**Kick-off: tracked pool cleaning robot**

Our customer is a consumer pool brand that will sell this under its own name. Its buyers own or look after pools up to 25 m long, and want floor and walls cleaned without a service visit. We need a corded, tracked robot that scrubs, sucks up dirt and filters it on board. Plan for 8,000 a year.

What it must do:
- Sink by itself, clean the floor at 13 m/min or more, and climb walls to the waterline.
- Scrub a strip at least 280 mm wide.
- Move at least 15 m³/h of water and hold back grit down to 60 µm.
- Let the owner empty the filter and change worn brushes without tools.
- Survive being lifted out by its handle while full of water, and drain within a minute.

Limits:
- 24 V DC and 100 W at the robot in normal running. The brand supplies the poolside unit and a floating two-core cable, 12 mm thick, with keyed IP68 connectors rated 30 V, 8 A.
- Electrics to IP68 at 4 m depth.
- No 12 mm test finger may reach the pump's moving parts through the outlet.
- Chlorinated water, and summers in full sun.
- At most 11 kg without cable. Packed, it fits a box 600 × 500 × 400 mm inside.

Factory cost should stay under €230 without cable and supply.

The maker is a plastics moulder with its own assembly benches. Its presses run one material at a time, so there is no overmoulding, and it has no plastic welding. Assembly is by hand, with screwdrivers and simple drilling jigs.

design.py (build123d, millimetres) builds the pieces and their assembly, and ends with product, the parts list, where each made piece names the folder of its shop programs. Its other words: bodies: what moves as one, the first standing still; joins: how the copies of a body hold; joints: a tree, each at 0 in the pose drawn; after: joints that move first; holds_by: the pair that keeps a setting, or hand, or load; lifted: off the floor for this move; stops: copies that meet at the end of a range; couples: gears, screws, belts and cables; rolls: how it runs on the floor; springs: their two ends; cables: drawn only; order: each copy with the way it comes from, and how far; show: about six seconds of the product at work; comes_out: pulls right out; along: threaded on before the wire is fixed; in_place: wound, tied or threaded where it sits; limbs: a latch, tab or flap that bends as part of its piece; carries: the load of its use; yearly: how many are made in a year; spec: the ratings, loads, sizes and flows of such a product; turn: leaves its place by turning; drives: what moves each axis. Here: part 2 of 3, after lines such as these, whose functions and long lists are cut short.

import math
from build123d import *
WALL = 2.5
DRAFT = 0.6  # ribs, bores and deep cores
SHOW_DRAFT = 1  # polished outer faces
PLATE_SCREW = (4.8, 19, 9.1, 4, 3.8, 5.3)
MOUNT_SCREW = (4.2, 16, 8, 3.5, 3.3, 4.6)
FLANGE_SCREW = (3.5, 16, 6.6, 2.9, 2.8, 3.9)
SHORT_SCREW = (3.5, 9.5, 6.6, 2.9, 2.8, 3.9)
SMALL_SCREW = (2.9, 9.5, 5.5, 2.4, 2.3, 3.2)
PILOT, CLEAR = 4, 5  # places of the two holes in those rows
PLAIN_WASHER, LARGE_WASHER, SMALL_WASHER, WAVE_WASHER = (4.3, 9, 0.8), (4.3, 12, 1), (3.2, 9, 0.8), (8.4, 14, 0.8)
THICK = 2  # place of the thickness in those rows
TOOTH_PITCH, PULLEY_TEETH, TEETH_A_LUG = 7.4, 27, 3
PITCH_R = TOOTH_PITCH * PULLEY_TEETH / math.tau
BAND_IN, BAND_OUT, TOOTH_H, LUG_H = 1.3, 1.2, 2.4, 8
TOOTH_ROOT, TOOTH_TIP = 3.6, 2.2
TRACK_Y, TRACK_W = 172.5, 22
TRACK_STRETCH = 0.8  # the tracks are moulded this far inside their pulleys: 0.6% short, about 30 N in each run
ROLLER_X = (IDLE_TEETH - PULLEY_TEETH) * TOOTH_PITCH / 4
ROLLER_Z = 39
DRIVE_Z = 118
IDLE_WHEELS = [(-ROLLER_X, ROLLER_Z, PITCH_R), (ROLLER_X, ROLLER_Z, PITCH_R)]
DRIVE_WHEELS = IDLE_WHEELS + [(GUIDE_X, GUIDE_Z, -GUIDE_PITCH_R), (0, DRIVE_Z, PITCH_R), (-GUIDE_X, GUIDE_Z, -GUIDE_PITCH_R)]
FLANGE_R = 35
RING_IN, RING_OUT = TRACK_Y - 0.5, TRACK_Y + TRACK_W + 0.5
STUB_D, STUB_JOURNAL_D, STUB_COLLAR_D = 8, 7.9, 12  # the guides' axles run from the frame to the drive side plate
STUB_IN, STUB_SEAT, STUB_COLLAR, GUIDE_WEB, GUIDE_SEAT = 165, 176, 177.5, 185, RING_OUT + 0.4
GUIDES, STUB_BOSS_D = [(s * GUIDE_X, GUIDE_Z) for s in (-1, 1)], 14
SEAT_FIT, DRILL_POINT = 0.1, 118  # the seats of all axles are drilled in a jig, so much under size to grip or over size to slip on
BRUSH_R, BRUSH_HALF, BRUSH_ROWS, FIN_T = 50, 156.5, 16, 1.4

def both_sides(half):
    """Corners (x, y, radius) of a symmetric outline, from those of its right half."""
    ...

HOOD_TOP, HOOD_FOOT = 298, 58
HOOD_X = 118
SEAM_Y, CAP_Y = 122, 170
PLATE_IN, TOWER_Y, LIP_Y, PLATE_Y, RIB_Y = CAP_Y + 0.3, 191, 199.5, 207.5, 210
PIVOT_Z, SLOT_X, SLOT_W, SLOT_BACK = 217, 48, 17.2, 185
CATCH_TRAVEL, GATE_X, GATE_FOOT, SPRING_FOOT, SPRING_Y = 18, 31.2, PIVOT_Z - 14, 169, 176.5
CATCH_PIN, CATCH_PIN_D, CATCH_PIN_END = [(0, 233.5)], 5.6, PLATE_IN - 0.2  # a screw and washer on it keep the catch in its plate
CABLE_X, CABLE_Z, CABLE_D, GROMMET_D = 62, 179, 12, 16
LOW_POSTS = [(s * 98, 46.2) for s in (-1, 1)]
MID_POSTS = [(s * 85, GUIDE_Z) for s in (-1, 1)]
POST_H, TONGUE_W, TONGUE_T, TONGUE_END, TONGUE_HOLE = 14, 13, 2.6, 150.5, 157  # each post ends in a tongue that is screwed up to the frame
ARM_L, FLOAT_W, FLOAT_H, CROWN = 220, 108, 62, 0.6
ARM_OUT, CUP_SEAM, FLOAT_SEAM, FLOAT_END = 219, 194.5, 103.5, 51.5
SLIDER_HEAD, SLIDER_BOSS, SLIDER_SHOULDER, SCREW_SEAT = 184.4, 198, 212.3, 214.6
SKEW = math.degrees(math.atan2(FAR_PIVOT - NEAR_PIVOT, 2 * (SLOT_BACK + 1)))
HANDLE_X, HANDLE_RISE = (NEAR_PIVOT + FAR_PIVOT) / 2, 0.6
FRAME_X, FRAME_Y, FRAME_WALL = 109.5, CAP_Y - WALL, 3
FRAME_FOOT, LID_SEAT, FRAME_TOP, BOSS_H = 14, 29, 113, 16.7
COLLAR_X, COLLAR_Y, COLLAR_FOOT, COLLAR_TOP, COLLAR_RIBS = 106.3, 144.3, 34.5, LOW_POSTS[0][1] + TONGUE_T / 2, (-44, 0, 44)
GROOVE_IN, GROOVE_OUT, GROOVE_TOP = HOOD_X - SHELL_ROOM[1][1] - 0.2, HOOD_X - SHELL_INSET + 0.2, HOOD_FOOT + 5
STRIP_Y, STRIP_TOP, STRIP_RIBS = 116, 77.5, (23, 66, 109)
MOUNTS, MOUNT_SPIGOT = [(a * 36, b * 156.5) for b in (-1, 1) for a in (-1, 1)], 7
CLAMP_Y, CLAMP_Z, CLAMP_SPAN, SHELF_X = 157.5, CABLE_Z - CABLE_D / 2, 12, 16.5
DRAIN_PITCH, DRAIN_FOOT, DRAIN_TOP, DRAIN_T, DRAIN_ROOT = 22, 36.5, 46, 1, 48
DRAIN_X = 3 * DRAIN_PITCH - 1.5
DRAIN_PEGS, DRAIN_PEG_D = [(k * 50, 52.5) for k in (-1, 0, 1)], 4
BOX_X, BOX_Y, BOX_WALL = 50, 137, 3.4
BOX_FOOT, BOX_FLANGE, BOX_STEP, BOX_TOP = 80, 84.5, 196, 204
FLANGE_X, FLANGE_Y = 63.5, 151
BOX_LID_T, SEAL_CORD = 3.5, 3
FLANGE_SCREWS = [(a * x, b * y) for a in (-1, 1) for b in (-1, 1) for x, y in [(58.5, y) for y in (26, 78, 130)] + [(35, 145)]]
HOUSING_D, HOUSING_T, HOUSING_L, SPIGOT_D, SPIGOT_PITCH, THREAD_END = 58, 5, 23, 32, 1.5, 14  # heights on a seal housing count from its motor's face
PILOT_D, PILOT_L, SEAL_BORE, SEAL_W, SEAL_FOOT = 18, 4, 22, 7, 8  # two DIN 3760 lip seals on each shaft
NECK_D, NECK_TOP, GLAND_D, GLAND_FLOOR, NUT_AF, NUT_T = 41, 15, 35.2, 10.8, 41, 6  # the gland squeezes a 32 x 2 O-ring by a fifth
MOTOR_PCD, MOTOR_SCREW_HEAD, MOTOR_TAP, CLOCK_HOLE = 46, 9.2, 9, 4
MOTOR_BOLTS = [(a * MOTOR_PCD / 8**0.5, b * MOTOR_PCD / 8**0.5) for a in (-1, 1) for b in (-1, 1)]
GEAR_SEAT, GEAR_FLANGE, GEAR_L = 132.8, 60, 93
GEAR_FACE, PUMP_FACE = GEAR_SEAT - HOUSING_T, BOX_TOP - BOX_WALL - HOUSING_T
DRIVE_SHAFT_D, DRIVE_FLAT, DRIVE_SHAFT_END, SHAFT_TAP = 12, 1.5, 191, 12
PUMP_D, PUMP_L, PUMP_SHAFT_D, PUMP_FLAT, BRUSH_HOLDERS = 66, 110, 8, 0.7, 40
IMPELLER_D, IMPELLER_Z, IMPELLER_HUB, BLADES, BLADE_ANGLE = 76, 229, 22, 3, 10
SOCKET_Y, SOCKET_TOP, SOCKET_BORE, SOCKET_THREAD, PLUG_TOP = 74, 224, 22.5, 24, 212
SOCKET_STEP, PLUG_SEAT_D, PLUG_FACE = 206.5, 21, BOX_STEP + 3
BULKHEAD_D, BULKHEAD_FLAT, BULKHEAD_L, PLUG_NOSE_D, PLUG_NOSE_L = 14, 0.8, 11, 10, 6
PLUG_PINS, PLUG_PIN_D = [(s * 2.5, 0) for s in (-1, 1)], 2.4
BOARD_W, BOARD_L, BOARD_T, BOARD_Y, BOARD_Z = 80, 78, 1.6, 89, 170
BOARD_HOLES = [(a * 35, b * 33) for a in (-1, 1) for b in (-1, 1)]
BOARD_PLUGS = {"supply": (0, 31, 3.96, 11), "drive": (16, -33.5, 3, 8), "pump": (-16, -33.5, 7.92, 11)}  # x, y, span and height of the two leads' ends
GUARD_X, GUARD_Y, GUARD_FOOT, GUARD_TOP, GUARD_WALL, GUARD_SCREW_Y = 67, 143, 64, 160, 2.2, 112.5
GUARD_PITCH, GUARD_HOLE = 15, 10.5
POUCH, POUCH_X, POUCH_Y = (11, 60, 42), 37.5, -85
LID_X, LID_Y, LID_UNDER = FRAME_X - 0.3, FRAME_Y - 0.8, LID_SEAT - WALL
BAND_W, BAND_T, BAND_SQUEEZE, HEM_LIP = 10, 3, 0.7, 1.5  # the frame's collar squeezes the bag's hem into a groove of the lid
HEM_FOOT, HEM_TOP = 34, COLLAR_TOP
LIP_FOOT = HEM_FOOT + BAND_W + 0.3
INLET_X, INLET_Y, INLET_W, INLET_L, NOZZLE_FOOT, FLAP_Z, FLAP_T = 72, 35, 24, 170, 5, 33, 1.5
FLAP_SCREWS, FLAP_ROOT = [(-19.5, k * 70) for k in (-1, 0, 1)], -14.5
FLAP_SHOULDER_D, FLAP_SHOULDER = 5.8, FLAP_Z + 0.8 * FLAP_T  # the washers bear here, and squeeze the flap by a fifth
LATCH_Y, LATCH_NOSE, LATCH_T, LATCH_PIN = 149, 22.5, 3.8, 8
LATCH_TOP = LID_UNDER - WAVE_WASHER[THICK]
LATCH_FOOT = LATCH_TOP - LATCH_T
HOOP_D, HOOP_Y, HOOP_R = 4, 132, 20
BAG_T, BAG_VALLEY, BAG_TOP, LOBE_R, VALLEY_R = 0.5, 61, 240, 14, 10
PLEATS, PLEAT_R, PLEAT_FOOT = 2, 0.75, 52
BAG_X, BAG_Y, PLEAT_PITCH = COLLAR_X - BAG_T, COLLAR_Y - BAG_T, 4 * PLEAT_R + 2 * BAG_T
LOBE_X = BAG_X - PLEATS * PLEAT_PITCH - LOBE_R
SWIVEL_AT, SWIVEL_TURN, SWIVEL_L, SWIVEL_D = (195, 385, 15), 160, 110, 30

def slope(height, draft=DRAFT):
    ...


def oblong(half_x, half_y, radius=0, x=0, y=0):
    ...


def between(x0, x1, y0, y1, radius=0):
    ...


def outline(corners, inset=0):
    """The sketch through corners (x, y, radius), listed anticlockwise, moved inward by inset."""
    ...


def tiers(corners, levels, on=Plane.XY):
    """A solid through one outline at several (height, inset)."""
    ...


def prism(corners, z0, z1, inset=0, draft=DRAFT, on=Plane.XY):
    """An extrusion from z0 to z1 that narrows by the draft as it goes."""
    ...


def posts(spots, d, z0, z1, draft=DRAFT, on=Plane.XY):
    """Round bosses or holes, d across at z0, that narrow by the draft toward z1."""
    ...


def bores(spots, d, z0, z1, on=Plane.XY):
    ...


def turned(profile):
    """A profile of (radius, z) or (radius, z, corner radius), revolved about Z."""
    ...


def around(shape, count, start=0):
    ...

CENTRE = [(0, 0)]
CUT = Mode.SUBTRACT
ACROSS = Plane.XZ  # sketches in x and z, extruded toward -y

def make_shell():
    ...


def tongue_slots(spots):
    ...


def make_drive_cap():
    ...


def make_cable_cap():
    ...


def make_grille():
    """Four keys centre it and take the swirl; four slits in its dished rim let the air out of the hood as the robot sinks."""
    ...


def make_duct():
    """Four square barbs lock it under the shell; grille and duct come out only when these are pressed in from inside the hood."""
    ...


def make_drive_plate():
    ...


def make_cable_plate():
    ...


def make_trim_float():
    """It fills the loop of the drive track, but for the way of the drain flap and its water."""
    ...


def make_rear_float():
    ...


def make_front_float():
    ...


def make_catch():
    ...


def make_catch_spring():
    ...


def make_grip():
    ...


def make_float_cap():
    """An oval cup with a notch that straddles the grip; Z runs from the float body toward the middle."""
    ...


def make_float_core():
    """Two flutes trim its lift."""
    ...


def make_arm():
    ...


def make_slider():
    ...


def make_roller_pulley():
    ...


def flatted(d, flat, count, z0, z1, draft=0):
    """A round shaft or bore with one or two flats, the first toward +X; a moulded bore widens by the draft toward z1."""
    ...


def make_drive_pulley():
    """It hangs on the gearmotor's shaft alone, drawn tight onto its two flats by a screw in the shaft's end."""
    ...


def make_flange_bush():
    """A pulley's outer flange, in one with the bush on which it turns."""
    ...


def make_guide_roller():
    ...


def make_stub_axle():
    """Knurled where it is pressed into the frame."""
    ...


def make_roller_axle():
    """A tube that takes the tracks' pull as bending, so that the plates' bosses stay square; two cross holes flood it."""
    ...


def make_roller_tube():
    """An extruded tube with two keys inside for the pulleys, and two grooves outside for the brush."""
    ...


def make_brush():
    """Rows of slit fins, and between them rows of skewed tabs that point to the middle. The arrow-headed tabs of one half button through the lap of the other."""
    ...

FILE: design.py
def belt_line(wheels, out=0):
    """The way of a belt anticlockwise round wheels (x, y, pitch radius; negative on its outside), from under the first."""
    runs = []
    for (x0, y0, r0), (x1, y1, r1) in zip(wheels, wheels[1:] + wheels[:1]):
        heading = math.atan2(y1 - y0, x1 - x0) - math.asin((r1 - r0) / math.hypot(x1 - x0, y1 - y0))
        right = Vector(math.sin(heading), -math.cos(heading))
        runs.append(Edge.make_line(Vector(x0, y0) + right * (r0 + out), Vector(x1, y1) + right * (r1 + out)))
    return Wire([edge for run, onward in zip(runs, runs[1:] + runs[:1]) for edge in (run, Edge.make_tangent_arc(run @ 1, run % 1, onward @ 0))])


def belt_teeth(wheels):
    return TEETH_A_LUG * round(belt_line(wheels).length / TOOTH_PITCH / TEETH_A_LUG)


def unstretched(wheels):
    return [(x, y, r - TRACK_STRETCH * (r > 0)) for x, y, r in wheels]


def make_track(fitted):
    """Shore 50 D; stretched over its wheels, it has their pitch."""
    wheels = unstretched(fitted)
    line, teeth, half = belt_line(wheels), belt_teeth(fitted), TRACK_W / 2
    shares = [(ROLLER_X / line.length + k / teeth) % 1 for k in range(teeth)]
    places = [Plane(line @ u, x_dir=line % u, z_dir=(0, 0, 1)).location for u in shares]
    tooth = prism([(-TOOTH_ROOT / 2 - 0.15, BAND_IN - 0.5, 0), (TOOTH_ROOT / 2 + 0.15, BAND_IN - 0.5, 0), (TOOTH_TIP / 2, BAND_IN + TOOTH_H, 0), (-TOOTH_TIP / 2, BAND_IN + TOOTH_H, 0)], -half, half, draft=0)
    lug = tiers(oblong(3.8, half), [(BAND_OUT - 0.6, 0.02), (BAND_OUT + LUG_H - 1, 0.9), (BAND_OUT + LUG_H, 1.6)], Plane.XZ)
    with BuildPart() as track:
        extrude(Face(belt_line(wheels, BAND_OUT), [belt_line(wheels, -BAND_IN)]), half, both=True)
        add([place * tooth for place in places] + [place * lug for place in places[::TEETH_A_LUG]])
    return track.part


def make_drive_track():
    return make_track(DRIVE_WHEELS)


def make_idle_track():
    return make_track(IDLE_WHEELS)


# ---------------------------------------------------------------- frame

CHAMBER = oblong(COLLAR_X, FRAME_Y - FRAME_WALL, 2)


def frame_room():
    """The recess for the bottom lid, the filter chamber up to the collar's top with a lead-in for the bag, and the chamber above it."""
    recess = prism(oblong(LID_X + 0.55, LID_Y + 1.05, 5), FRAME_FOOT, LID_SEAT)
    lower = tiers(CHAMBER, [(LID_SEAT, -1.2), (LID_SEAT + 2.5, -slope(COLLAR_TOP - LID_SEAT)), (COLLAR_TOP, 0)])
    return recess, lower, prism(CHAMBER, COLLAR_TOP, CLAMP_Z + 1, draft=-DRAFT)


def frame_overhangs():
    """The rooms under the upper screw bosses and the cable's shelf, whose walls are drafted from below."""
    plans = [(between(x - TONGUE_W / 2, x + TONGUE_W / 2, s * TONGUE_END, s * CAP_Y), z + TONGUE_T / 2) for x, z in MID_POSTS for s in (-1, 1)]
    plans.append((between(CABLE_X - SHELF_X, CABLE_X + SHELF_X, CLAMP_Y - 5.5, CAP_Y), CLAMP_Z))
    return [prism(plan, COLLAR_TOP, top, draft=0) for plan, top in plans], prism(CHAMBER, COLLAR_TOP, CLAMP_Z + 1)


def collar_bar():
    """A bar across the chamber that squeezes the end of the bag's hem, and the ribs that back it."""
    bar = tiers(between(-COLLAR_X - 1.5, COLLAR_X + 1.5, COLLAR_Y, COLLAR_Y + 2.8), [(COLLAR_FOOT, 0.9), (COLLAR_FOOT + 1.5, slope(COLLAR_TOP - COLLAR_FOOT)), (COLLAR_TOP, 0)])
    return [bar] + [prism(between(x - 1.1, x + 1.1, COLLAR_Y + 1, FRAME_Y - 1), COLLAR_TOP, COLLAR_FOOT + 1.5) for x in COLLAR_RIBS]


def frame_horn(side):
    """A cradle in which a roller's pulley lies against the tracks' pull until the side plates are on."""
    plan = [(FRAME_X - 1, FRAME_Y - FRAME_WALL, 0), (145, FRAME_Y - FRAME_WALL + 0.4, 0), (145, FRAME_Y, 0), (FRAME_X - 1, FRAME_Y, 0)]
    horn = prism([(x, side * y, r) for x, y, r in plan][::side], FRAME_FOOT, HOOD_FOOT - 2.7, draft=0)
    horn &= prism([(FRAME_X - 1, FRAME_FOOT, 0), (146, FRAME_FOOT, 0), (146, HOOD_FOOT - 3.5, 0), (FRAME_X - 1, HOOD_FOOT - 2.7, 0)], -CAP_Y, CAP_Y, draft=0, on=ACROSS)
    return horn - bores([(ROLLER_X, ROLLER_Z)], 2 * FLANGE_R + 1.6, -CAP_Y, CAP_Y, ACROSS)


def make_frame(drilled=True):
    foot, side_x = HOOD_FOOT, GROOVE_IN
    ledge = [(FRAME_X - 1, foot - 3, 0), (HOOD_X - 1.5, foot - 2.6, 0), (HOOD_X - 1.5, foot, 0), (FRAME_X - 1, foot, 0)]
    strip = [(GROOVE_OUT, foot), (115, foot), (116.3, STRIP_TOP - 4.3), (122.5, STRIP_TOP - 4, 1.8), (122.4, STRIP_TOP - 0.1, 1.8), (114, STRIP_TOP)]
    rib = [(FRAME_X - 1, LID_SEAT + 2), (113, LID_SEAT + 2.2), (123, foot + 3), (123, foot + 8), (114.5, foot + 9), (114.5, foot - 1), (FRAME_X - 1, foot - 1)]
    clamp_screws = [(CABLE_X + s * CLAMP_SPAN, CLAMP_Y) for s in (-1, 1)]
    (recess, lower, upper), (overhangs, tapered) = frame_room(), frame_overhangs()
    with BuildPart() as frame:
        add(prism(oblong(FRAME_X + 2.8, CAP_Y), FRAME_FOOT, LID_SEAT + 3, draft=0))
        add(prism(oblong(FRAME_X, FRAME_Y), LID_SEAT, foot, draft=0))
        lip = both_sides([(side_x, foot, 0), (side_x - 0.4, GROOVE_TOP, 0)])  # inside the shell's foot
        add(prism(lip, -FRAME_Y, FRAME_Y, draft=0, on=ACROSS))
        wall = both_sides([(side_x - 0.4, GROOVE_TOP, 0), (side_x - 5, FRAME_TOP - 5, 3), (CABLE_X + SHELF_X + 2, FRAME_TOP, 0)])
        add([prism(wall, s * FRAME_Y, s * (FRAME_Y - 6), draft=0, on=ACROSS) & prism(oblong(COLLAR_X - 2, CAP_Y), GROOVE_TOP, FRAME_TOP) for s in (-1, 1)])
        ear = [(CABLE_X + SHELF_X + 2, FRAME_TOP, 0), (CABLE_X + SHELF_X + 0.5, CLAMP_Z, 0), (CABLE_X - SHELF_X - 0.5, CLAMP_Z, 0), (CABLE_X - SHELF_X - 2, FRAME_TOP, 0)]
        add(prism(ear, -FRAME_Y, 6 - FRAME_Y, draft=0, on=ACROSS))
        add([recess, lower, upper - overhangs] + [room & tapered for room in overhangs], mode=CUT)
        add([copy for one in collar_bar() for copy in around(one, 2)])
        add([copy for side in (-1, 1) for copy in around(frame_horn(side), 2)])

        # the ledge that shell and caps stand on, and the ribbed strip that closes the gap above each brush
        bead = prism([(*corner, 0)[:3] for corner in strip], -STRIP_Y, STRIP_Y, draft=0, on=ACROSS) & prism(oblong(STRIP_Y, 100), FRAME_X - 2, 125, draft=2, on=Plane.YZ)
        web = prism([(*corner, 0) for corner in rib], -3, 3, draft=0, on=ACROSS) & prism(oblong(2, 100), FRAME_X - 2, 125, draft=SHOW_DRAFT, on=Plane.YZ)
        fittings = [prism(ledge, -FRAME_Y, FRAME_Y, draft=0, on=ACROSS), bead] + [Pos(0, s * y) * web for s in (-1, 1) for y in STRIP_RIBS]
        add([copy for one in fittings for copy in around(one, 2)])
        add(around(prism(between(GROOVE_IN, GROOVE_OUT, -5, 5), foot, foot - 0.5, draft=10), 2), mode=CUT)  # clears the marks of the shell's gates

        # posts for the motor unit, two with spigots that place it, and the shelf of the cable clamp
        add([prism(between(x - 1.3, x + 1.3, y, math.copysign(FRAME_Y - 1, y)), COLLAR_TOP, BOX_FOOT - 1) for x, y in MOUNTS])
        add(posts(MOUNTS, 9.6, COLLAR_TOP, BOX_FOOT) + posts(MOUNTS[:2], MOUNT_SPIGOT, BOX_FOOT, BOX_FOOT + 1.5, 8))
        add(posts(MOUNTS, MOUNT_SCREW[PILOT] + 0.1, BOX_FOOT + 1.5, BOX_FOOT - 14) + posts(MOUNTS, 4.6, COLLAR_TOP, BOX_FOOT - 16), mode=CUT)
        add(prism(between(CABLE_X - SHELF_X, CABLE_X + SHELF_X, CLAMP_Y - 5.5, FRAME_Y - 1), CLAMP_Z - FRAME_WALL, CLAMP_Z, draft=0))
        add(posts(clamp_screws, 7.8, CLAMP_Z - 1, CLAMP_Z - 14))
        add(posts(clamp_screws, FLANGE_SCREW[PILOT], CLAMP_Z, CLAMP_Z - 14), mode=CUT)

        # slots for the side plates' tongues, and over each a boss for a screw from below
        for x, z in LOW_POSTS + MID_POSTS:
            under, spots = z + TONGUE_T / 2, [(x, s * TONGUE_HOLE) for s in (-1, 1)]
            add([prism(between(x - TONGUE_W / 2, x + TONGUE_W / 2, s * TONGUE_END, s * (FRAME_Y - 1)), under, under + WALL, draft=0) for s in (-1, 1)])
            add([prism(between(x - 1.2, x + 1.2, s * TONGUE_HOLE, s * (FRAME_Y - 1)), under, under + BOSS_H - 1) for s in (-1, 1)])
            add(posts(spots, 10, under, under + BOSS_H))
            add(posts(spots, PLATE_SCREW[PILOT] + 0.1, under, under + BOSS_H), mode=CUT)
        add([prism(slot, s * (FRAME_Y - 5), s * CAP_Y, draft=0, on=ACROSS) for slot in tongue_slots(LOW_POSTS + MID_POSTS) for s in (-1, 1)], mode=CUT)

        # bosses of the guides' axles, the notch for the drive shaft, slots for the lid's latches
        add(posts(GUIDES, STUB_BOSS_D, FRAME_Y, STUB_SEAT, on=ACROSS))
        add(posts(GUIDES, STUB_D - 0.4, STUB_SEAT, FRAME_Y - 5, on=ACROSS) + posts(GUIDES, STUB_D + 1, STUB_SEAT, STUB_SEAT - 1, 45, ACROSS), mode=CUT)
        if drilled:
            add(bores(GUIDES, STUB_D - SEAT_FIT, STUB_SEAT, FRAME_Y - 5, ACROSS), mode=CUT)
        add(bores([(0, DRIVE_Z)], DRIVE_SHAFT_D + 4, FRAME_Y - 5, CAP_Y, ACROSS), mode=CUT)
        add(around(prism(between(-14, 5.6, LATCH_FOOT, LATCH_TOP + 0.6), 0, CAP_Y, draft=0, on=ACROSS), 2), mode=CUT)

        # drain windows, and the pegs of their flaps
        windows = [between(k * DRAIN_PITCH + 1.5, (k + 1) * DRAIN_PITCH - 1.5, DRAIN_FOOT, DRAIN_TOP, 2) for k in range(-3, 3)]
        add([prism(window, s * (FRAME_Y - 5), s * CAP_Y, draft=0, on=ACROSS) for window in windows for s in (-1, 1)], mode=CUT)
        add([copy for peg in posts(DRAIN_PEGS, DRAIN_PEG_D + 0.2, FRAME_Y, CAP_Y, 3, ACROSS) for copy in around(peg, 2)])
    return frame.part


DRAIN_FLAP = between(-DRAIN_X - 3, DRAIN_X + 3, DRAIN_FOOT - 3, HOOD_FOOT - 0.5, 3)


def make_drain_flap():
    """The pump sucks it shut; lifted out of the pool, the robot empties through it."""
    with BuildPart() as flap:
        add(prism(DRAIN_FLAP, 0, DRAIN_T, draft=0))
        add(bores(DRAIN_PEGS, DRAIN_PEG_D, 0, DRAIN_T), mode=CUT)
    return flap.part


def make_cable_clamp():
    """A saddle strap, 1 mm lower than the cable's jacket; two ribs bite 1 mm further into it."""
    r, foot, end = CABLE_D / 2, 3.5, CLAMP_SPAN + 5
    saddle = both_sides([(end, 0, 0), (end, foot, 0), (r + 1.9, foot, 0), (r + 1.7, CABLE_D + 1.5, r + 1.5)])
    with BuildPart() as clamp:
        add(prism(saddle, -6, 6, draft=0, on=ACROSS))
        add(prism(both_sides([(r, -1, 0), (r - 0.2, CABLE_D - 1, r - 0.4)]), -6, 6, draft=0, on=ACROSS), mode=CUT)
        add([prism(oblong(r, 0.8, y=s * 2.8), CABLE_D - 0.5, CABLE_D - 2, draft=10) for s in (-1, 1)])
        add(prism(oblong(end, 5.5, 2), 0, CABLE_D + 2, draft=SHOW_DRAFT), mode=Mode.INTERSECT)
        add(bores([(s * (CLAMP_SPAN), 0) for s in (-1, 1)], FLANGE_SCREW[CLEAR], 0, foot), mode=CUT)
    return clamp.part


# ---------------------------------------------------------------- motor unit

BOX = oblong(BOX_X, BOX_Y, 9)
SEAL_INSET = -0.5


def box_body(wall):
    """The box with its raised middle; with a wall, the room inside it."""
    step_y, top, low = 48 - wall / 2, BOX_TOP - wall, BOX_STEP - wall
    roof = both_sides([(200, 0, 0), (200, low, 0), (step_y + 6, low, 4 + wall), (step_y, top, 5 - wall)])
    return prism(BOX, BOX_FOOT, top + 1, wall) & prism(roof, -100, 100, draft=0, on=Plane.YZ)


HOUSINGS = [Location(ACROSS) * Pos(0, DRIVE_Z, GEAR_FACE), Pos(0, 0, PUMP_FACE)]


def make_seal_housing():
    """It centres its motor on the shaft seals, carries it without a screw through the box, and leads its heat out to the water."""
    r, spigot, seat, pilot = HOUSING_D / 2, SPIGOT_D / 2, SEAL_BORE / 2, PILOT_D / 2
    with BuildPart() as housing:
        add(turned([(pilot + 0.5, 0), (r - 0.3, 0), (r, 0.3), (r, HOUSING_T - 0.3), (r - 0.3, HOUSING_T), (spigot, HOUSING_T), (spigot, HOUSING_L - 1), (spigot - 1, HOUSING_L),
                    (seat + 0.5, HOUSING_L), (seat, HOUSING_L - 1), (seat, SEAL_FOOT), (pilot, SEAL_FOOT), (pilot, 0.5)]))
        add(bores(MOTOR_BOLTS, 4.5, 0, HOUSING_T) + posts(MOTOR_BOLTS, MOTOR_SCREW_HEAD, HOUSING_T, HOUSING_T - 3, 45), mode=CUT)
        add(bores([(MOTOR_PCD / 2, 0)], CLOCK_HOLE, 0, HOUSING_T), mode=CUT)
    return housing.part


def neck_bore():
    """The way of a seal housing through the box's wall, and the gland of its O-ring."""
    r, gland = SPIGOT_D / 2 + 0.1, GLAND_D / 2
    return turned([(0, HOUSING_T), (r, HOUSING_T), (r, GLAND_FLOOR), (gland, GLAND_FLOOR), (gland, NECK_TOP - 1), (gland + 0.5, NECK_TOP), (0, NECK_TOP)])

def make_motor_box(tapped=True):
    ceiling, socket, rib_y = BOX_STEP - BOX_WALL, [(0, SOCKET_Y)], 4 - GEAR_FACE
    board_spots = [(x, BOARD_Y + y) for x, y in BOARD_HOLES]
    with BuildPart() as box:
        add(box_body(0))
        add(prism(oblong(FLANGE_X, FLANGE_Y, 6), BOX_FOOT, BOX_FLANGE, draft=SHOW_DRAFT))
        add([prism(between(x - 6, x + 6, math.copysign(FLANGE_Y - 8, y), y + math.copysign(5.5, y), 4), BOX_FOOT, BOX_FLANGE, draft=SHOW_DRAFT) for x, y in MOUNTS])
        add(posts(FLANGE_SCREWS, 8, BOX_FLANGE - 1, BOX_FLANGE + 10))
        add([prism(oblong(BOX_X + 2.2, 1.1, y=y), BOX_FLANGE - 1, BOX_STEP - 40, draft=0.55) for y in (-113, -57, 0, 57, 113)])
        add([prism(between(x, math.copysign(BOX_X - 2, x), y - 1, y + 1), BOX_FLANGE - 1, BOX_FLANGE + 9) for x, y in FLANGE_SCREWS if abs(y) < BOX_Y])
        add([place * posts(CENTRE, NECK_D, HOUSING_T + 1, NECK_TOP)[0] for place in HOUSINGS])
        add(posts(socket, SOCKET_BORE + 7, BOX_STEP - 1, SOCKET_TOP))
        add(box_body(BOX_WALL), mode=CUT)

        # groove of the lid's O-ring, and the screw holes
        add(prism(BOX, BOX_FOOT, BOX_FOOT + 2.3, SEAL_INSET - 2, 3) - prism(BOX, BOX_FOOT, BOX_FOOT + 2.3, SEAL_INSET + 2, -3), mode=CUT)
        add(posts(FLANGE_SCREWS, FLANGE_SCREW[PILOT], BOX_FOOT, BOX_FLANGE + 10), mode=CUT)
        add(bores(MOUNTS, MOUNT_SCREW[CLEAR], BOX_FOOT, BOX_FLANGE) + posts(MOUNTS[:2], MOUNT_SPIGOT + 0.3, BOX_FOOT, BOX_FOOT + 1.7, 8), mode=CUT)

        # the seal housings: two seats without draft and two ribs that clock the gearmotor, a peg that clocks the pump
        add([prism(oblong(3.5, HOUSING_D / 2, x=s * (NECK_D / 2 - 1), y=DRIVE_Z), GEAR_SEAT, BOX_Y - 2, draft=0, on=ACROSS) for s in (-1, 1)])
        add([prism(between(s * (GEAR_FLANGE / 2 - 0.2), s * (BOX_X - 2), rib_y - 1.7, rib_y + 1.7), ceiling + 0.5, DRIVE_Z - 24, draft=0.55) for s in (-1, 1)])
        add(posts([(MOTOR_PCD / 2, 0)], CLOCK_HOLE - 0.2, BOX_TOP - BOX_WALL, PUMP_FACE + 2, 5))
        add([place * neck_bore() for place in HOUSINGS], mode=CUT)

        # posts of the board, and the well of the cable's socket, with a flat in its floor's hole and tapped M24 x 1.5
        add(posts(board_spots, 6.6, ceiling + 0.5, BOARD_Z))
        add(posts(board_spots, SMALL_SCREW[PILOT], BOARD_Z, ceiling), mode=CUT)
        add([Pos(0, SOCKET_Y) * flatted(BULKHEAD_D + 0.2, BULKHEAD_FLAT, 1, ceiling, BOX_STEP, DRAFT)] + posts(socket, PLUG_SEAT_D + 0.1, SOCKET_STEP, BOX_STEP), mode=CUT)
        add(posts(socket, SOCKET_BORE, SOCKET_TOP, SOCKET_STEP) + posts(socket, SOCKET_BORE - 0.5, SOCKET_STEP, SOCKET_STEP - 0.5, 45), mode=CUT)
        if tapped:
            add(bores(socket, SOCKET_THREAD, PLUG_TOP - 2, SOCKET_TOP), mode=CUT)
    return box.part


def make_box_lid():
    under, guard_spots = BOX_FOOT - BOX_LID_T, [(0, s * GUARD_SCREW_Y) for s in (-1, 1)]
    with BuildPart() as lid:
        add(prism(oblong(FLANGE_X, FLANGE_Y, 6), BOX_FOOT, under, draft=SHOW_DRAFT))
        add(prism(BOX, BOX_FOOT, BOX_FOOT + 1.8, BOX_WALL + 0.25, 10) - prism(BOX, BOX_FOOT, BOX_FOOT + 1.8, BOX_WALL + 2.5, -10))
        add([prism(oblong(1.1, BOX_Y + 4, x=x), under, under - 5) for x in (-44, 0, 44)])
        add([prism(oblong(44, 1.1, y=y), under, under - 4.5) for y in (-140, -70, 0, 70, 140)])
        add(posts(guard_spots, 8, under, GUARD_FOOT + GUARD_WALL))
        add(posts(guard_spots, SHORT_SCREW[PILOT], GUARD_FOOT + GUARD_WALL, under), mode=CUT)
        pocket = oblong(POUCH[0] / 2, POUCH[1] / 2, 3, POUCH_X, POUCH_Y)  # grips the desiccant pouch and keeps it off the gearmotor
        add(prism(pocket, BOX_FOOT, BOX_FOOT + 30, -1.7) - prism(pocket, BOX_FOOT, BOX_FOOT + 30, 0.5, -DRAFT))
        add(bores(FLANGE_SCREWS, FLANGE_SCREW[CLEAR], under, BOX_FOOT), mode=CUT)
    return lid.part


def make_lid_ring():
    """The O-ring as it lies in its groove."""
    path = (Plane.XY * outline(BOX, SEAL_INSET)).outer_wire()
    with BuildPart() as ring:
        with BuildSketch(Plane(path @ 0, z_dir=path % 0)):
            Circle(SEAL_CORD / 2)
        sweep(path=path)
    return ring.part


def blade_plan(z0, z1):
    """The sector that one blade covers, seen along the axis."""
    r, half = IMPELLER_D / 2, math.radians(46)
    wedge = [(0, 0, 0), (60 * math.cos(half), -60 * math.sin(half), 0), (60 * math.cos(half), 60 * math.sin(half), 0)]
    sector = prism(wedge, z0, z1, draft=0) & bores(CENTRE, 2 * r, z0, z1)[0]
    return sector.fillet(5, [edge for edge in sector.edges().filter_by(Axis.Z) if abs(edge.center().Y) > 1])


BLADE_PLANE = Plane.XY.rotated((-BLADE_ANGLE, 0, 0)).move(Pos(0, 0, IMPELLER_HUB / 2))


def make_impeller():
    with BuildPart() as impeller:
        add(around(blade_plan(-10, 40) & prism(oblong(50, 50), -1.1, 1.1, draft=0, on=BLADE_PLANE), BLADES))
        add(turned([(0, 0), (7.2, 0), (7.3, IMPELLER_HUB / 2), (7.2, IMPELLER_HUB, 2), (0, IMPELLER_HUB)]))
        add(flatted(PUMP_SHAFT_D + 0.06, PUMP_FLAT, 1, IMPELLER_HUB - 3, 0, DRAFT), mode=CUT)
        add(posts(CENTRE, PUMP_SHAFT_D + 1.4, 0, 0.6, 45) + bores(CENTRE, 4.3, IMPELLER_HUB - 3, IMPELLER_HUB), mode=CUT)
    return impeller.part


def make_board():
    with BuildPart() as board:
        with BuildSketch():
            Rectangle(BOARD_W, BOARD_L)
            with Locations(*BOARD_HOLES):
                Circle(SMALL_SCREW[CLEAR] / 2, mode=CUT)
        extrude(amount=BOARD_T)
    return board.part


def guard_body(wall):
    section = both_sides([(GUARD_X, GUARD_FOOT, 8), (GUARD_X + 1, GUARD_TOP + 10, 0)])
    return prism(section, -GUARD_Y - 40 * bool(wall), GUARD_Y + 40 * bool(wall), wall, 0, ACROSS)


def make_guard():
    half, rows = GUARD_HOLE / 2, [(k - 8.5) * GUARD_PITCH for k in range(18)]
    screws = [(0, s * GUARD_SCREW_Y) for s in (-1, 1)]
    floor = [(x, y) for x in [(k - 3) * GUARD_PITCH for k in range(7)] for y in rows if (x, y) not in screws]
    sides = [(y, GUARD_FOOT + 19 + k * GUARD_PITCH) for y in rows for k in range(5)]
    with BuildPart() as guard:
        add(guard_body(0))
        add(guard_body(GUARD_WALL), mode=CUT)
        add(prism(oblong(2 * GUARD_X, GUARD_Y), GUARD_TOP, GUARD_FOOT - 1), mode=Mode.INTERSECT)
        add([prism(oblong(half, half, 0, x, y), GUARD_FOOT - 1, GUARD_FOOT + 3, draft=0) for x, y in floor], mode=CUT)
        add([prism(oblong(half, half, 0, y, z), -2 * GUARD_X, 2 * GUARD_X, draft=0, on=Plane.YZ) for y, z in sides], mode=CUT)
        add(bores(screws, SHORT_SCREW[CLEAR], GUARD_FOOT, GUARD_FOOT + 3), mode=CUT)
    return guard.part


# ---------------------------------------------------------------- bottom lid and filter bag

INLETS = [Pos(INLET_X, -INLET_Y), Rot(0, 0, 180) * Pos(INLET_X, -INLET_Y)]
LATCHES = [Pos(0, LATCH_Y), Rot(0, 0, 180) * Pos(0, LATCH_Y)]
HOOP_FEET = [(a * LOBE_X, b * HOOP_Y) for a in (-1, 1) for b in (-1, 1)]
HEM = oblong(BAG_X, BAG_Y)
MOUTH = oblong(INLET_W / 2, INLET_L / 2, 3)
FLAP = between(-26, INLET_W / 2 + 3.5, -INLET_L / 2 - 3.5, INLET_L / 2 + 3.5, 3)
LATCH_PEGS = [(-7.05, 11), (11, -7.05)]


def make_bottom_lid():
    floor, land, inside = BAND_T - BAND_SQUEEZE, BAND_T - BAND_SQUEEZE - HEM_LIP, BAND_T + 1.3
    rim = [tiers(HEM, [(LID_SEAT, land - 0.06), (HEM_FOOT, land)]), prism(HEM, HEM_FOOT, LIP_FOOT, floor, 0), tiers(HEM, [(LIP_FOOT, land), (LIP_FOOT + 1, land + 0.02), (HEM_TOP, floor)])]
    with BuildPart() as lid:
        add(rim)
        add(prism(HEM, LID_SEAT, HEM_TOP, inside, -DRAFT), mode=CUT)
        add(prism(oblong(LID_X, LID_Y, 4.5), LID_UNDER, LID_SEAT, draft=0))
        add([prism(oblong(0.8, BAG_Y - 3, x=x), LID_SEAT, LID_SEAT + 6) for x in (-40, 0, 40)])
        add([prism(oblong(70, 0.9, y=s * (LID_Y - 4.5)), LID_SEAT, HEM_FOOT - 0.5) for s in (-1, 1)])  # spread the latches' force
        add(posts(HOOP_FEET, 10, LID_SEAT, HEM_TOP))
        add(posts(HOOP_FEET, HOOP_D - 0.09, LID_SEAT, HEM_TOP, -0.5) + posts(HOOP_FEET, HOOP_D + 1.4, HEM_TOP, HEM_TOP - 0.7, 45), mode=CUT)  # tapered, to wedge the hoops' legs
        for place in INLETS:
            add([place * prism(MOUTH, LID_SEAT, FLAP_Z, -2.3), place * prism(MOUTH, LID_UNDER, NOZZLE_FOOT, -2.4)])
            add([place * post for post in posts(FLAP_SCREWS, 8, LID_SEAT, FLAP_Z) + posts(FLAP_SCREWS, FLAP_SHOULDER_D, FLAP_Z, FLAP_SHOULDER) + posts(FLAP_SCREWS, 6.6, LID_UNDER, FLAP_Z - 11)])
            add([place * hole for hole in posts(FLAP_SCREWS, SMALL_SCREW[PILOT], FLAP_SHOULDER, FLAP_Z - 9)], mode=CUT)
            add(place * prism(MOUTH, NOZZLE_FOOT, FLAP_Z, -0.2), mode=CUT)
        for place in LATCHES:
            add([place * post for post in posts(CENTRE, LATCH_PIN, LID_SEAT, HEM_FOOT - 0.5) + posts(CENTRE, LATCH_PIN, LID_UNDER, LATCH_FOOT) + bores(LATCH_PEGS, 4, LID_UNDER, LATCH_TOP - 2.2)])
            add([place * hole for hole in posts(CENTRE, SHORT_SCREW[PILOT], LATCH_FOOT, LID_SEAT + 2.5)], mode=CUT)
    return lid.part


def make_latch():
    """A turn button: its bevelled nose rides up into the frame's slot, and a fin takes the thumb."""
    with BuildPart() as latch:
        add(tiers(between(-5, 5, -2.5, LATCH_NOSE, 3), [(0, 0), (1 - LATCH_T, 0.05), (-LATCH_T, 1.5)]))
        add(posts(CENTRE, WAVE_WASHER[1], 0, -LATCH_T, SHOW_DRAFT))
        add(prism(between(-1.3, 1.3, 6.8, 16), -LATCH_T, -LATCH_T - 7, draft=SHOW_DRAFT))
        add(bores(CENTRE, LATCH_PIN + 0.3, 0, -LATCH_T), mode=CUT)
    return latch.part


def make_flap():
    with BuildPart() as flap:
        add(prism(FLAP, 0, FLAP_T, draft=0))
        add(bores(FLAP_SCREWS, FLAP_SHOULDER_D + 0.2, 0, FLAP_T), mode=CUT)
    return flap.part


HOOP_H = BAG_TOP - BAG_T - HOOP_D / 2 - LID_SEAT


def make_hoop():
    with BuildPart() as hoop:
        with BuildLine(Plane.YZ):
            FilletPolyline((-HOOP_Y, 0), (-HOOP_Y, HOOP_H), (HOOP_Y, HOOP_H), (HOOP_Y, 0), radius=HOOP_R)
        with BuildSketch():
            with Locations((0, -HOOP_Y)):
                Circle(HOOP_D / 2)
        sweep()
    return hoop.part


def bag_outline(pleats):
    """The bag's outside: a valley under the motor guard, a lobe over each hoop, and outside that the pleats."""
    out, crest, lobe = BAG_X + BAG_T, PLEAT_R + BAG_T, LOBE_R + BAG_T
    corners = [(out, HEM_FOOT, 0)]
    for x in [out - k * PLEAT_PITCH for k in range(pleats)]:
        corners += [(x, BAG_TOP, crest), (x - 2 * crest, BAG_TOP, crest), (x - 2 * crest, PLEAT_FOOT, PLEAT_R), (x - PLEAT_PITCH, PLEAT_FOOT, PLEAT_R)]
    shoulder = (LOBE_X + lobe, BAG_TOP, lobe) if pleats else (out, BAG_TOP, crest)
    return both_sides(corners + [shoulder, (LOBE_X - lobe, BAG_TOP, lobe), (LOBE_X - lobe, BAG_VALLEY, VALLEY_R)])


def make_bag_cloth():
    """Half of the bag; two halves and two ends have 0.75 m2."""
    with BuildPart() as cloth:
        add(prism(bag_outline(PLEATS), -BAG_Y, BAG_Y, draft=0))
        add(prism(bag_outline(PLEATS), -BAG_Y, BAG_Y, BAG_T, 0), mode=CUT)
        add(prism(between(-BAG_X, BAG_X, HEM_FOOT, HEM_FOOT + 2), -BAG_Y, BAG_Y, draft=0), mode=CUT)
        split(bisect_by=Plane.YZ)
    return cloth.part


def make_bag_end():
    with BuildPart() as end:
        add(prism(bag_outline(0), 0, BAG_T, draft=0))
    return end.part


def make_hem_band():
    """Sewn into the bag's mouth, and drawn into the floor of the lid's groove by as much as the frame's collar squeezes it."""
    with BuildPart() as band:
        add(prism(HEM, 0, BAND_W, draft=0))
        add(prism(HEM, 0, BAND_W, BAND_T, 0), mode=CUT)
    return band.part


# ---------------------------------------------------------------- bought parts


def make_screw(d, length, head, height, pointed=True):
    """A pan head with a cross recess."""
    tip = [(0.1 * d, -length), (d / 2, 0.8 * d - length)] if pointed else [(d / 2 - 0.45, -length), (d / 2, 0.48 - length)]
    with BuildPart() as screw:
        add(turned([(0, -length), *tip, (d / 2, 0), (head / 2, 0), (head / 2, 0.55 * height), (head / 3, height), (0, height)]))
        add(around(tiers(oblong(0.27 * head, 0.06 * head), [(height, 0), (0.4 * height, 0.02 * head)]), 4)[:2], mode=CUT)
    return screw.part


def make_motor_screw():
    """ISO 10642 M4 x 12."""
    with BuildPart() as screw:
        add(turned([(0, -12), (1.6, -12), (2, -11.6), (2, -2.48), (4.48, 0), (0, 0)]))
        add(prism(hexagon(2.5), 0, -1.7, draft=0), mode=CUT)
    return screw.part


def hexagon(across):
    return [(across / 3**0.5 * math.cos(k * math.pi / 3), across / 3**0.5 * math.sin(k * math.pi / 3), 0) for k in range(6)]


def make_nut(thread, across, thickness):
    with BuildPart() as nut:
        add(prism(hexagon(across), 0, thickness, draft=0))
        add(bores(CENTRE, thread, 0, thickness), mode=CUT)
    return nut.part


def make_o_ring(bore, cord):
    with BuildPart() as ring:
        Torus((bore + cord) / 2, cord / 2)
    return ring.part


def make_ring(bore, outside, thickness):
    with BuildPart() as ring:
        add(turned([(bore / 2, 0), (outside / 2, 0), (outside / 2, thickness), (bore / 2, thickness)]))
    return ring.part


def make_lip_seal(shaft, bore=SEAL_BORE, width=SEAL_W):
    """Its rubber case is 0.3 over the bore; its open side faces the water."""
    r, out = shaft / 2, (bore + 0.3) / 2
    with BuildPart() as seal:
        add(turned([(r + 0.6, 0), (out, 0), (out, width), (out - 1.2, width), (out - 1.2, 1.4), (r + 1.7, 1.4), (r + 1.4, width - 1), (r - 0.2, width - 1), (r - 0.2, width - 2)]))
    return seal.part


def make_gearmotor():
    """Z from the face of the square flange toward the shaft."""
    pilot = PILOT_D / 2 - 0.025
    with BuildPart() as case:
        add(prism(oblong(GEAR_FLANGE / 2, GEAR_FLANGE / 2, 5), 0, -8, draft=0))
        add(turned([(0, -GEAR_L), (12, -GEAR_L), (12, 3 - GEAR_L), (28, 3 - GEAR_L, 2), (28, -76), (28.5, -76), (28.5, -36), (27, -36), (27, -8), (pilot, -8), (pilot, PILOT_L), (0, PILOT_L)]))
        add(bores(MOTOR_BOLTS, 4, 0, -MOTOR_TAP) + bores(CENTRE, DRIVE_SHAFT_D + 0.06, PILOT_L, -30), mode=CUT)
    return case.part


def make_gearmotor_shaft():
    end = DRIVE_SHAFT_END - GEAR_FACE
    with BuildPart() as shaft:
        add(bores(CENTRE, DRIVE_SHAFT_D, -29.9, RING_IN - 1 - GEAR_FACE))
        add(flatted(DRIVE_SHAFT_D, DRIVE_FLAT, 2, 0, end))
        add(bores(CENTRE, 4, end, end - SHAFT_TAP), mode=CUT)
    return shaft.part


def make_pump_motor():
    """Z from the mounting face toward the shaft; two radial brush holders stand out at the far end."""
    r = PUMP_D / 2
    with BuildPart() as case:
        add(turned([(0, -PUMP_L), (12, -PUMP_L), (13, 5 - PUMP_L), (r - 1, 5 - PUMP_L), (r - 1, 18 - PUMP_L), (r, 18 - PUMP_L), (r, 0, 1), (0, 0)]))
        add([Rot(0, 0, BRUSH_HOLDERS + k * 180) * prism(between(18, 50, -6, 6), 3 - PUMP_L, 15 - PUMP_L, draft=0) for k in (0, 1)])
        add(bores(CENTRE, PILOT_D - 0.05, 0, PILOT_L))
        add(bores(MOTOR_BOLTS, 4, 0, -MOTOR_TAP) + bores(CENTRE, PUMP_SHAFT_D + 0.06, PILOT_L, 10 - PUMP_L), mode=CUT)
    return case.part


PUMP_SHAFT_END = IMPELLER_Z + IMPELLER_HUB - 3 - PUMP_FACE


def make_pump_shaft():
    with BuildPart() as shaft:
        add(bores(CENTRE, PUMP_SHAFT_D, 10.1 - PUMP_L, IMPELLER_Z - PUMP_FACE - 1))
        add(flatted(PUMP_SHAFT_D, PUMP_FLAT, 1, 0, PUMP_SHAFT_END))
        add(bores(CENTRE, 4, PUMP_SHAFT_END, PUMP_SHAFT_END - SHAFT_TAP), mode=CUT)
    return shaft.part


def plug_nose(play):
    """The plug's nose with the key that sets its polarity, and its two pins; with play, the socket's room for them."""
    r, deep = PLUG_NOSE_D / 2 + play, PLUG_NOSE_L + 2 * play
    key = prism(between(-1 - play, 1 + play, 0, r + 0.9), 0, -deep, draft=0)
    return [key, *bores(CENTRE, 2 * r, 0, -deep), *bores(PLUG_PINS, PLUG_PIN_D, -deep, -deep - 5)]


def make_socket():
    """A sealed bulkhead socket with a flat and two moulded-in leads; Z from the face that takes the plug."""
    r, flange = PLUG_SEAT_D / 2 - 0.2, BOX_STEP - PLUG_FACE
    with BuildPart() as socket:
        add(turned([(0, flange + 1.15), (9.4, flange + 1.15), (9.4, flange), (r, flange), (r, 0), (0, 0)]))
        add(flatted(BULKHEAD_D, BULKHEAD_FLAT, 1, flange - BULKHEAD_L, flange + 1.15))
        add(plug_nose(0.1), mode=CUT)
    return socket.part


def make_plug():
    """Moulded onto the cable; Z from the socket's face."""
    r, top = PLUG_SEAT_D / 2 - 0.15, PLUG_TOP - PLUG_FACE
    with BuildPart() as plug:
        add(turned([(0, 0), (r - 0.5, 0), (r, 0.5), (r, 2.6), (r - 1.45, 2.6), (r - 1.45, 5.4), (r, 5.4), (r, top), (7, top), (6.8, top + 17), (0, top + 17)]))
        add(plug_nose(0))
    return plug.part


def make_plug_nut():
    long = SOCKET_TOP - PLUG_TOP + 0.5
    with BuildPart() as nut:
        add(turned([(7.3, 0), (SOCKET_THREAD / 2, 0), (SOCKET_THREAD / 2, long), (15, long), (15, long + 4, 1), (7.3, long + 4)]))
        add(around(bores([(15.5, 0)], 4, long, long + 4)[0], 8), mode=CUT)
    return nut.part


def make_grommet():
    """Z from the outer face of the wall."""
    bore, r = CABLE_D / 2, GROMMET_D / 2
    with BuildPart() as grommet:
        add(turned([(bore, -WALL - 2), (r + 1, -WALL - 2), (r + 2.5, -WALL), (r, -WALL), (r, 0), (r + 3.5, 0), (r + 3.3, 2.5, 1.5), (r + 0.5, 3), (r - 0.5, 7), (bore, 7)]))
    return grommet.part


def make_desiccant():
    with BuildPart() as pouch:
        Box(*POUCH, align=(Align.CENTER, Align.CENTER, Align.MIN))
        fillet(pouch.edges(), 3)
    return pouch.part


def make_swivel_body():
    r = SWIVEL_D / 2
    with BuildPart() as body:
        add(turned([(0, 0), (8, 0), (8, 5), (r, 6, 2), (r, 16), (r - 1, 17), (r - 1, SWIVEL_L - 22, 3), (8.05, SWIVEL_L - 22), (8.05, 40), (11.05, 40), (11.05, 30), (0, 30)]))
    return body.part


def make_swivel_rotor():
    with BuildPart() as rotor:
        add(turned([(0, 30.1), (11, 30.1), (11, 39.9), (8, 39.9), (8, SWIVEL_L - 21.9), (11, SWIVEL_L - 21.9), (11, SWIVEL_L - 14), (8.5, SWIVEL_L - 13), (8, SWIVEL_L), (0, SWIVEL_L)]))
    return rotor.part


# ---------------------------------------------------------------- places

# It stands on the tips of its fins, as it does nearly weightless under water; dry, or on a step or cove, they bend until the tracks bear
BODY = Pos(0, 0, BRUSH_R - ROLLER_Z)
NEAR, FAR = SIDES = [BODY * Location(ACROSS), BODY * Rot(0, 0, 180) * Location(ACROSS)]
DOWN = Rot(180, 0, 0)
GROOVE_TURN = -90 - math.degrees(ROLLER_X / PITCH_R)  # puts a groove under each tooth of the track
DRIVE_TURN = 90 - belt_teeth(DRIVE_WHEELS) / 2 * 360 / PULLEY_TEETH
FRONT, REAR = Pos(-ROLLER_X, ROLLER_Z) * Rot(0, 0, 180 - GROOVE_TURN), Pos(ROLLER_X, ROLLER_Z) * Rot(0, 0, GROOVE_TURN)
WHEELS = [NEAR * FRONT, FAR * REAR, NEAR * REAR, FAR * FRONT]
DRIVE = NEAR * Pos(0, DRIVE_Z) * Rot(0, 0, DRIVE_TURN)
HANDLE = BODY * Pos(HANDLE_X, 0, PIVOT_Z) * Rot(0, 0, -SKEW) * Rot(0, -HANDLE_RISE, 0) * Location(ACROSS)
ENDS = [HANDLE, HANDLE * DOWN]
BOARD = BODY * Pos(0, BOARD_Y, BOARD_Z) * Rot(0, 180, 0)
SOCKET, CLAMP = BODY * Pos(0, SOCKET_Y), BODY * Pos(CABLE_X, CLAMP_Y, CLAMP_Z)
SWIVEL = Pos(SWIVEL_AT) * Rot(0, 0, SWIVEL_TURN) * Rot(0, 90, 0)
PLATE_SEATS = [side * Pos(x, z - TONGUE_T / 2, TONGUE_HOLE) * Rot(90, 0, 0) for side in SIDES for x, z in LOW_POSTS + MID_POSTS]
GEAR, PUMP = MOTORS = [BODY * place for place in HOUSINGS]
FLAP_PLACES, LATCH_PLACES = ([BODY * place for place in places] for places in (INLETS, LATCHES))
FLAP_SEATS = [place * Pos(x, y, FLAP_SHOULDER) for place in FLAP_PLACES for x, y in FLAP_SCREWS]

if __name__ == "__main__":
    plate_screw, mount_screw, flange_screw, short_screw, small_screw = (make_screw(*row[:4]) for row in (PLATE_SCREW, MOUNT_SCREW, FLANGE_SCREW, SHORT_SCREW, SMALL_SCREW))
    plain_washer, large_washer, small_washer, wave_washer = (make_ring(*row) for row in (PLAIN_WASHER, LARGE_WASHER, SMALL_WASHER, WAVE_WASHER))
    shaft_screw, motor_screw, drain_flap = make_screw(4, 12, 8, 3.1, False), make_motor_screw(), make_drain_flap()
    housing, housing_ring, housing_nut = make_seal_housing(), make_o_ring(SPIGOT_D, 2), make_nut(SPIGOT_D, NUT_AF, NUT_T)
    catch, spring, arm, slider, float_cap, float_core = make_catch(), make_catch_spring(), make_arm(), make_slider(), make_float_cap(), make_float_core()
    tube, brush, pulley, bush, guide, stub, axle = make_roller_tube(), make_brush(), make_roller_pulley(), make_flange_bush(), make_guide_roller(), make_stub_axle(), make_roller_axle()
    drive_seal, pump_seal = make_lip_seal(DRIVE_SHAFT_D), make_lip_seal(PUMP_SHAFT_D)
    latch, flap, hoop, bag_cloth, bag_end = make_latch(), make_flap(), make_hoop(), make_bag_cloth(), make_bag_end()
    assembly = Compound(children=[
        BODY * make_frame(),  # Frame-1
        *[side * Pos(0, 0, FRAME_Y) * drain_flap for side in SIDES],  # Drain flap
        BODY * make_shell(),  # Shell-1
        BODY * make_grille(),  # Grille-1
        BODY * make_duct(),  # Duct-1
        NEAR * make_drive_cap(),  # Drive cap-1
        FAR * make_cable_cap(),  # Cable cap-1
        NEAR * make_drive_plate(),  # Drive side plate-1
        FAR * make_cable_plate(),  # Cable side plate-1
        NEAR * make_trim_float(),  # Trim float-1
        NEAR * make_front_float(),  # Front float-1
        NEAR * make_rear_float(),  # Rear float-1
        *[seat * plate_screw for seat in PLATE_SEATS],  # Plate screw
        *[side * catch for side in SIDES],  # Catch
        *[side * Pos(*CATCH_PIN[0], CATCH_PIN_END) * DOWN * small_washer for side in SIDES],  # Catch washer
        *[side * Pos(*CATCH_PIN[0], CATCH_PIN_END - SMALL_WASHER[THICK]) * DOWN * small_screw for side in SIDES],  # Catch screw
        *[side * Pos(0, SPRING_FOOT, SPRING_Y) * Rot(-90, 0, 0) * spring for side in SIDES],  # Catch spring
        *[end * slider for end in ENDS],  # Pivot slider
        *[end * Pos(0, 0, SCREW_SEAT) * plain_washer for end in ENDS],  # Pivot washer
        *[end * Pos(0, 0, SCREW_SEAT + PLAIN_WASHER[THICK]) * mount_screw for end in ENDS],  # Pivot screw
        *[end * arm for end in ENDS],  # Handle arm
        HANDLE * Pos(ARM_L, 0) * make_grip(),  # Grip-1
        *[end * Pos(ARM_L, 0, -FLOAT_SEAM) * float_cap for end in ENDS[::-1]],  # Float cap
        *[end * Pos(ARM_L, 0, ARM_OUT - WALL - 0.2) * DOWN * float_core for end in ENDS],  # Float core
        *[wheel * tube for wheel in WHEELS[::2]],  # Roller tube
        *[wheel * half for wheel in WHEELS[::2] for half in around(brush, 2)],  # Brush
        *[wheel * pulley for wheel in WHEELS],  # Roller pulley
        *[wheel * bush for wheel in WHEELS],  # Flange bush
        *[NEAR * Pos(x, z) * axle for x, z, _ in IDLE_WHEELS],  # Roller axle
        DRIVE * make_drive_pulley(),  # Drive pulley-1
        DRIVE * Pos(0, 0, DRIVE_SHAFT_END + WALL) * large_washer,  # Pulley washer-1
        DRIVE * Pos(0, 0, DRIVE_SHAFT_END + WALL + LARGE_WASHER[THICK]) * shaft_screw,  # Pulley screw-1
        *[NEAR * Pos(spot) * guide for spot in GUIDES],  # Guide roller
        *[NEAR * Pos(spot) * stub for spot in GUIDES],  # Stub axle
        NEAR * Pos(0, 0, TRACK_Y + TRACK_W / 2) * make_drive_track(),  # Drive track-1
        FAR * Pos(0, 0, TRACK_Y + TRACK_W / 2) * make_idle_track(),  # Idle track-1
        BODY * make_motor_box(),  # Motor box-1
        BODY * make_box_lid(),  # Box lid-1
        BODY * Pos(0, 0, BOX_FOOT + 1.15) * make_lid_ring(),  # Lid O-ring-1
        *[BODY * Pos(x, y, BOX_FOOT - BOX_LID_T) * DOWN * flange_screw for x, y in FLANGE_SCREWS],  # Flange screw
        *[BODY * Pos(x, y, BOX_FLANGE) * mount_screw for x, y in MOUNTS],  # Mount screw
        GEAR * make_gearmotor(),  # Gearmotor-1
        DRIVE * Pos(0, 0, GEAR_FACE) * make_gearmotor_shaft(),  # Gearmotor shaft-1
        *[GEAR * Pos(0, 0, SEAL_FOOT + k * SEAL_W) * drive_seal for k in (0, 1)],  # Drive seal
        PUMP * make_pump_motor(),  # Pump motor-1
        PUMP * make_pump_shaft(),  # Pump shaft-1
        *[PUMP * Pos(0, 0, SEAL_FOOT + k * SEAL_W) * pump_seal for k in (0, 1)],  # Pump seal
        *[motor * housing for motor in MOTORS],  # Seal housing
        *[motor * Pos(x, y, HOUSING_T - (MOTOR_SCREW_HEAD - 8.96) / 2) * motor_screw for motor in MOTORS for x, y in MOTOR_BOLTS],  # Motor screw
        *[motor * Pos(0, 0, GLAND_FLOOR + 1) * housing_ring for motor in MOTORS],  # Housing O-ring
        *[motor * Pos(0, 0, NECK_TOP) * housing_nut for motor in MOTORS],  # Housing nut
        BODY * Pos(0, 0, IMPELLER_Z) * make_impeller(),  # Impeller-1
        BODY * Pos(0, 0, IMPELLER_Z + IMPELLER_HUB) * shaft_screw,  # Impeller screw-1
        BOARD * make_board(),  # Control board-1
        *[BOARD * Pos(x, y, BOARD_T) * small_screw for x, y in BOARD_HOLES],  # Board screw
        BODY * Pos(POUCH_X, POUCH_Y, BOX_FOOT) * make_desiccant(),  # Desiccant pouch-1
        SOCKET * Pos(0, 0, PLUG_FACE) * make_socket(),  # Cable socket-1

        SOCKET * Pos(0, 0, BOX_STEP + 0.58) * make_o_ring(15, 1.5),  # Socket O-ring-1
        SOCKET * Pos(0, 0, BOX_STEP - BOX_WALL) * DOWN * make_nut(BULKHEAD_D, 17, 3),  # Socket nut-1
        SOCKET * Pos(0, 0, PLUG_FACE) * make_plug(),  # Cable plug-1
        SOCKET * Pos(0, 0, PLUG_FACE + 4) * make_o_ring(17.5, 2),  # Plug O-ring-1
        SOCKET * Pos(0, 0, PLUG_TOP) * make_plug_nut(),  # Plug nut-1
        CLAMP * make_cable_clamp(),  # Cable clamp-1
        *[CLAMP * Pos(s * CLAMP_SPAN, 0, 3.5) * flange_screw for s in (-1, 1)],  # Clamp screw
        FAR * Pos(-CABLE_X, CABLE_Z, TOWER_Y) * make_grommet(),  # Grommet-1
        SWIVEL * make_swivel_body(),  # Swivel body-1
        SWIVEL * make_swivel_rotor(),  # Swivel rotor-1
        BODY * make_guard(),  # Motor guard-1
        *[BODY * Pos(0, s * GUARD_SCREW_Y, GUARD_FOOT) * DOWN * short_screw for s in (-1, 1)],  # Guard screw
        BODY * make_bottom_lid(),  # Bottom lid-1
        *[place * Pos(0, 0, LATCH_TOP) * wave_washer for place in LATCH_PLACES],  # Wave washer
        *[place * Pos(0, 0, LATCH_TOP) * latch for place in LATCH_PLACES],  # Latch
        *[place * Pos(0, 0, LATCH_FOOT) * DOWN * large_washer for place in LATCH_PLACES],  # Latch washer
        *[place * Pos(0, 0, LATCH_FOOT - LARGE_WASHER[THICK]) * DOWN * short_screw for place in LATCH_PLACES],  # Latch screw
        *[place * Pos(0, 0, FLAP_Z) * flap for place in FLAP_PLACES],  # Inlet flap
        *[seat * small_washer for seat in FLAP_SEATS],  # Flap washer
        *[seat * Pos(0, 0, SMALL_WASHER[THICK]) * small_screw for seat in FLAP_SEATS],  # Flap screw
        *[BODY * Pos(s * LOBE_X, 0, LID_SEAT) * hoop for s in (-1, 1)],  # Bag hoop
        *[side * bag_cloth for side in SIDES],  # Bag cloth
        *[side * Pos(0, 0, BAG_Y) * bag_end for side in SIDES],  # Bag end
        BODY * Pos(0, 0, HEM_FOOT) * make_hem_band(),  # Hem band-1
    ])

YELLOW, RED, WHITE, BLACK, STEEL = "#efdc0c plastic", "#c01823 plastic", "#f2f2ee plastic", "black plastic", "stainless steel"
GEARMOTOR = "brushed DC gear motor 24 V 25 W, 50 rpm (3000 rpm, 60:1), 60 mm flange, stainless shaft in two ball bearings 6001"
PUMP_MOTOR = "brushed DC motor 24 V 75 W, 2800 rpm, stainless shaft in ball bearings 608"
SWIVEL_UNIT = "cable swivel IP68, slip ring with 2 gold contacts, 30 V 8 A"
LOCKING_SCREW = {"bought": "ISO7045 M4x12", "finish": STEEL}  # A4, with a locking patch on its thread that the standard name leaves out
X_WAY, Y_WAY, UP, DOWNWARD = [1, 0, 0], [0, 1, 0], [0, 0, 1], [0, 0, -1]
OUTWARD = [[0, -1, 0], [0, 1, 0]]


def made(folder, material, finish, **more):
    return {"folder": folder, "material": material, "finish": finish, **more}


def tapping(row):
    return {"bought": f"TAPPING {row[0]}x{row[1]}", "finish": STEEL}


def thread(male, d, pitch, x, y, z0, z1):
    return {"male": male, "d": d, "pitch": pitch, "from": [x, y, z0], "to": [x, y, z1]}


def washer(row, grams):
    return {"bought": "large washer ISO 7093, {} x {} x {}".format(*row), "material": "stainless steel 316", "finish": STEEL, "grams": grams}


def copies(name, first, last):
    return [f"{name}-{k}" for k in range(first, last + 1)]


def spot(place, *point):
    return list((place * Pos(*point)).position)


def way(place, *direction):
    return list((place * Pos(*direction)).position - place.position)


def put(names, source, travel, **more):
    return {"put": [names] if isinstance(names, str) else names, "from": source, "travel": travel, **more}


def on_body(point, direction):
    return ["frame", spot(BODY, *point), list(direction)]


def motor_group(k, name, motor, seals):
    """A motor with its seal housing, built on the bench; the seals go in last, over a sleeve on the shaft."""
    out = way(MOTORS[k - 1], 0, 0, 1)
    steps = [put(motor, UP, 20), put(f"Seal housing-{k}", out, 70), put(copies("Motor screw", 4 * k - 3, 4 * k), out, 70), *[put(seal, out, 70) for seal in copies(seals, 1, 2)]]
    return {"group": name, "steps": steps}


def lead(colour, *points):
    return {"d": 1.8, "finish": f"{colour} plastic", "through": [on_body(*pair) for pair in points]}


def board_pin(plug, side):
    """Where a lead leaves its plug on the board."""
    x, y, span, height = BOARD_PLUGS[plug]
    return spot(BODY.inverse() * BOARD, x + side * span / 2, y, BOARD_T + height)


def supply_lead(colour, side):
    x, edge = -side * 2.5, BOARD_Y + BOARD_L / 2 + 3
    return lead(colour, ((x, SOCKET_Y, BOX_STEP - BULKHEAD_L), DOWNWARD), ((x, SOCKET_Y + 12, BOARD_Z + 8), Y_WAY), ((x, edge - 8, BOARD_Z + 8), Y_WAY), ((x, edge, BOARD_Z), DOWNWARD),
                ((x, edge, BOARD_Z - 20), DOWNWARD), ((x, edge - 7, BOARD_Z - 29), OUTWARD[0]), (board_pin("supply", side), UP))


def drive_lead(colour, side):
    x, z = -40, DRIVE_Z + 18 + side * 1.2
    return lead(colour, (board_pin("drive", side), DOWNWARD), ((-30, 42, z + 4), (-0.6, -0.7, -0.3)), ((x, 15, z), OUTWARD[0]), ((x, -28, z), OUTWARD[0]), ((-28, -48, z - 4), (0.9, -0.2, -0.3)), ((-24.5, -49, z - 5.5), (0.85, 0, -0.5)))


def pump_lead(colour, side):
    holder = spot(Rot(0, 0, BRUSH_HOLDERS + 90 - side * 90), 44, 0, PUMP_FACE - PUMP_L + 15)
    round_the_motor = [] if side > 0 else [((-10, 44, DRIVE_Z + 10), (-1, 0, 0)), ((-39, 15, DRIVE_Z + 8), OUTWARD[0]), ((-39, -15, DRIVE_Z + 8), OUTWARD[0])]
    return lead(colour, (board_pin("pump", side), DOWNWARD), *round_the_motor, (holder, DOWNWARD))


HANDLE_AXIS = way(HANDLE, 0, 0, -1)
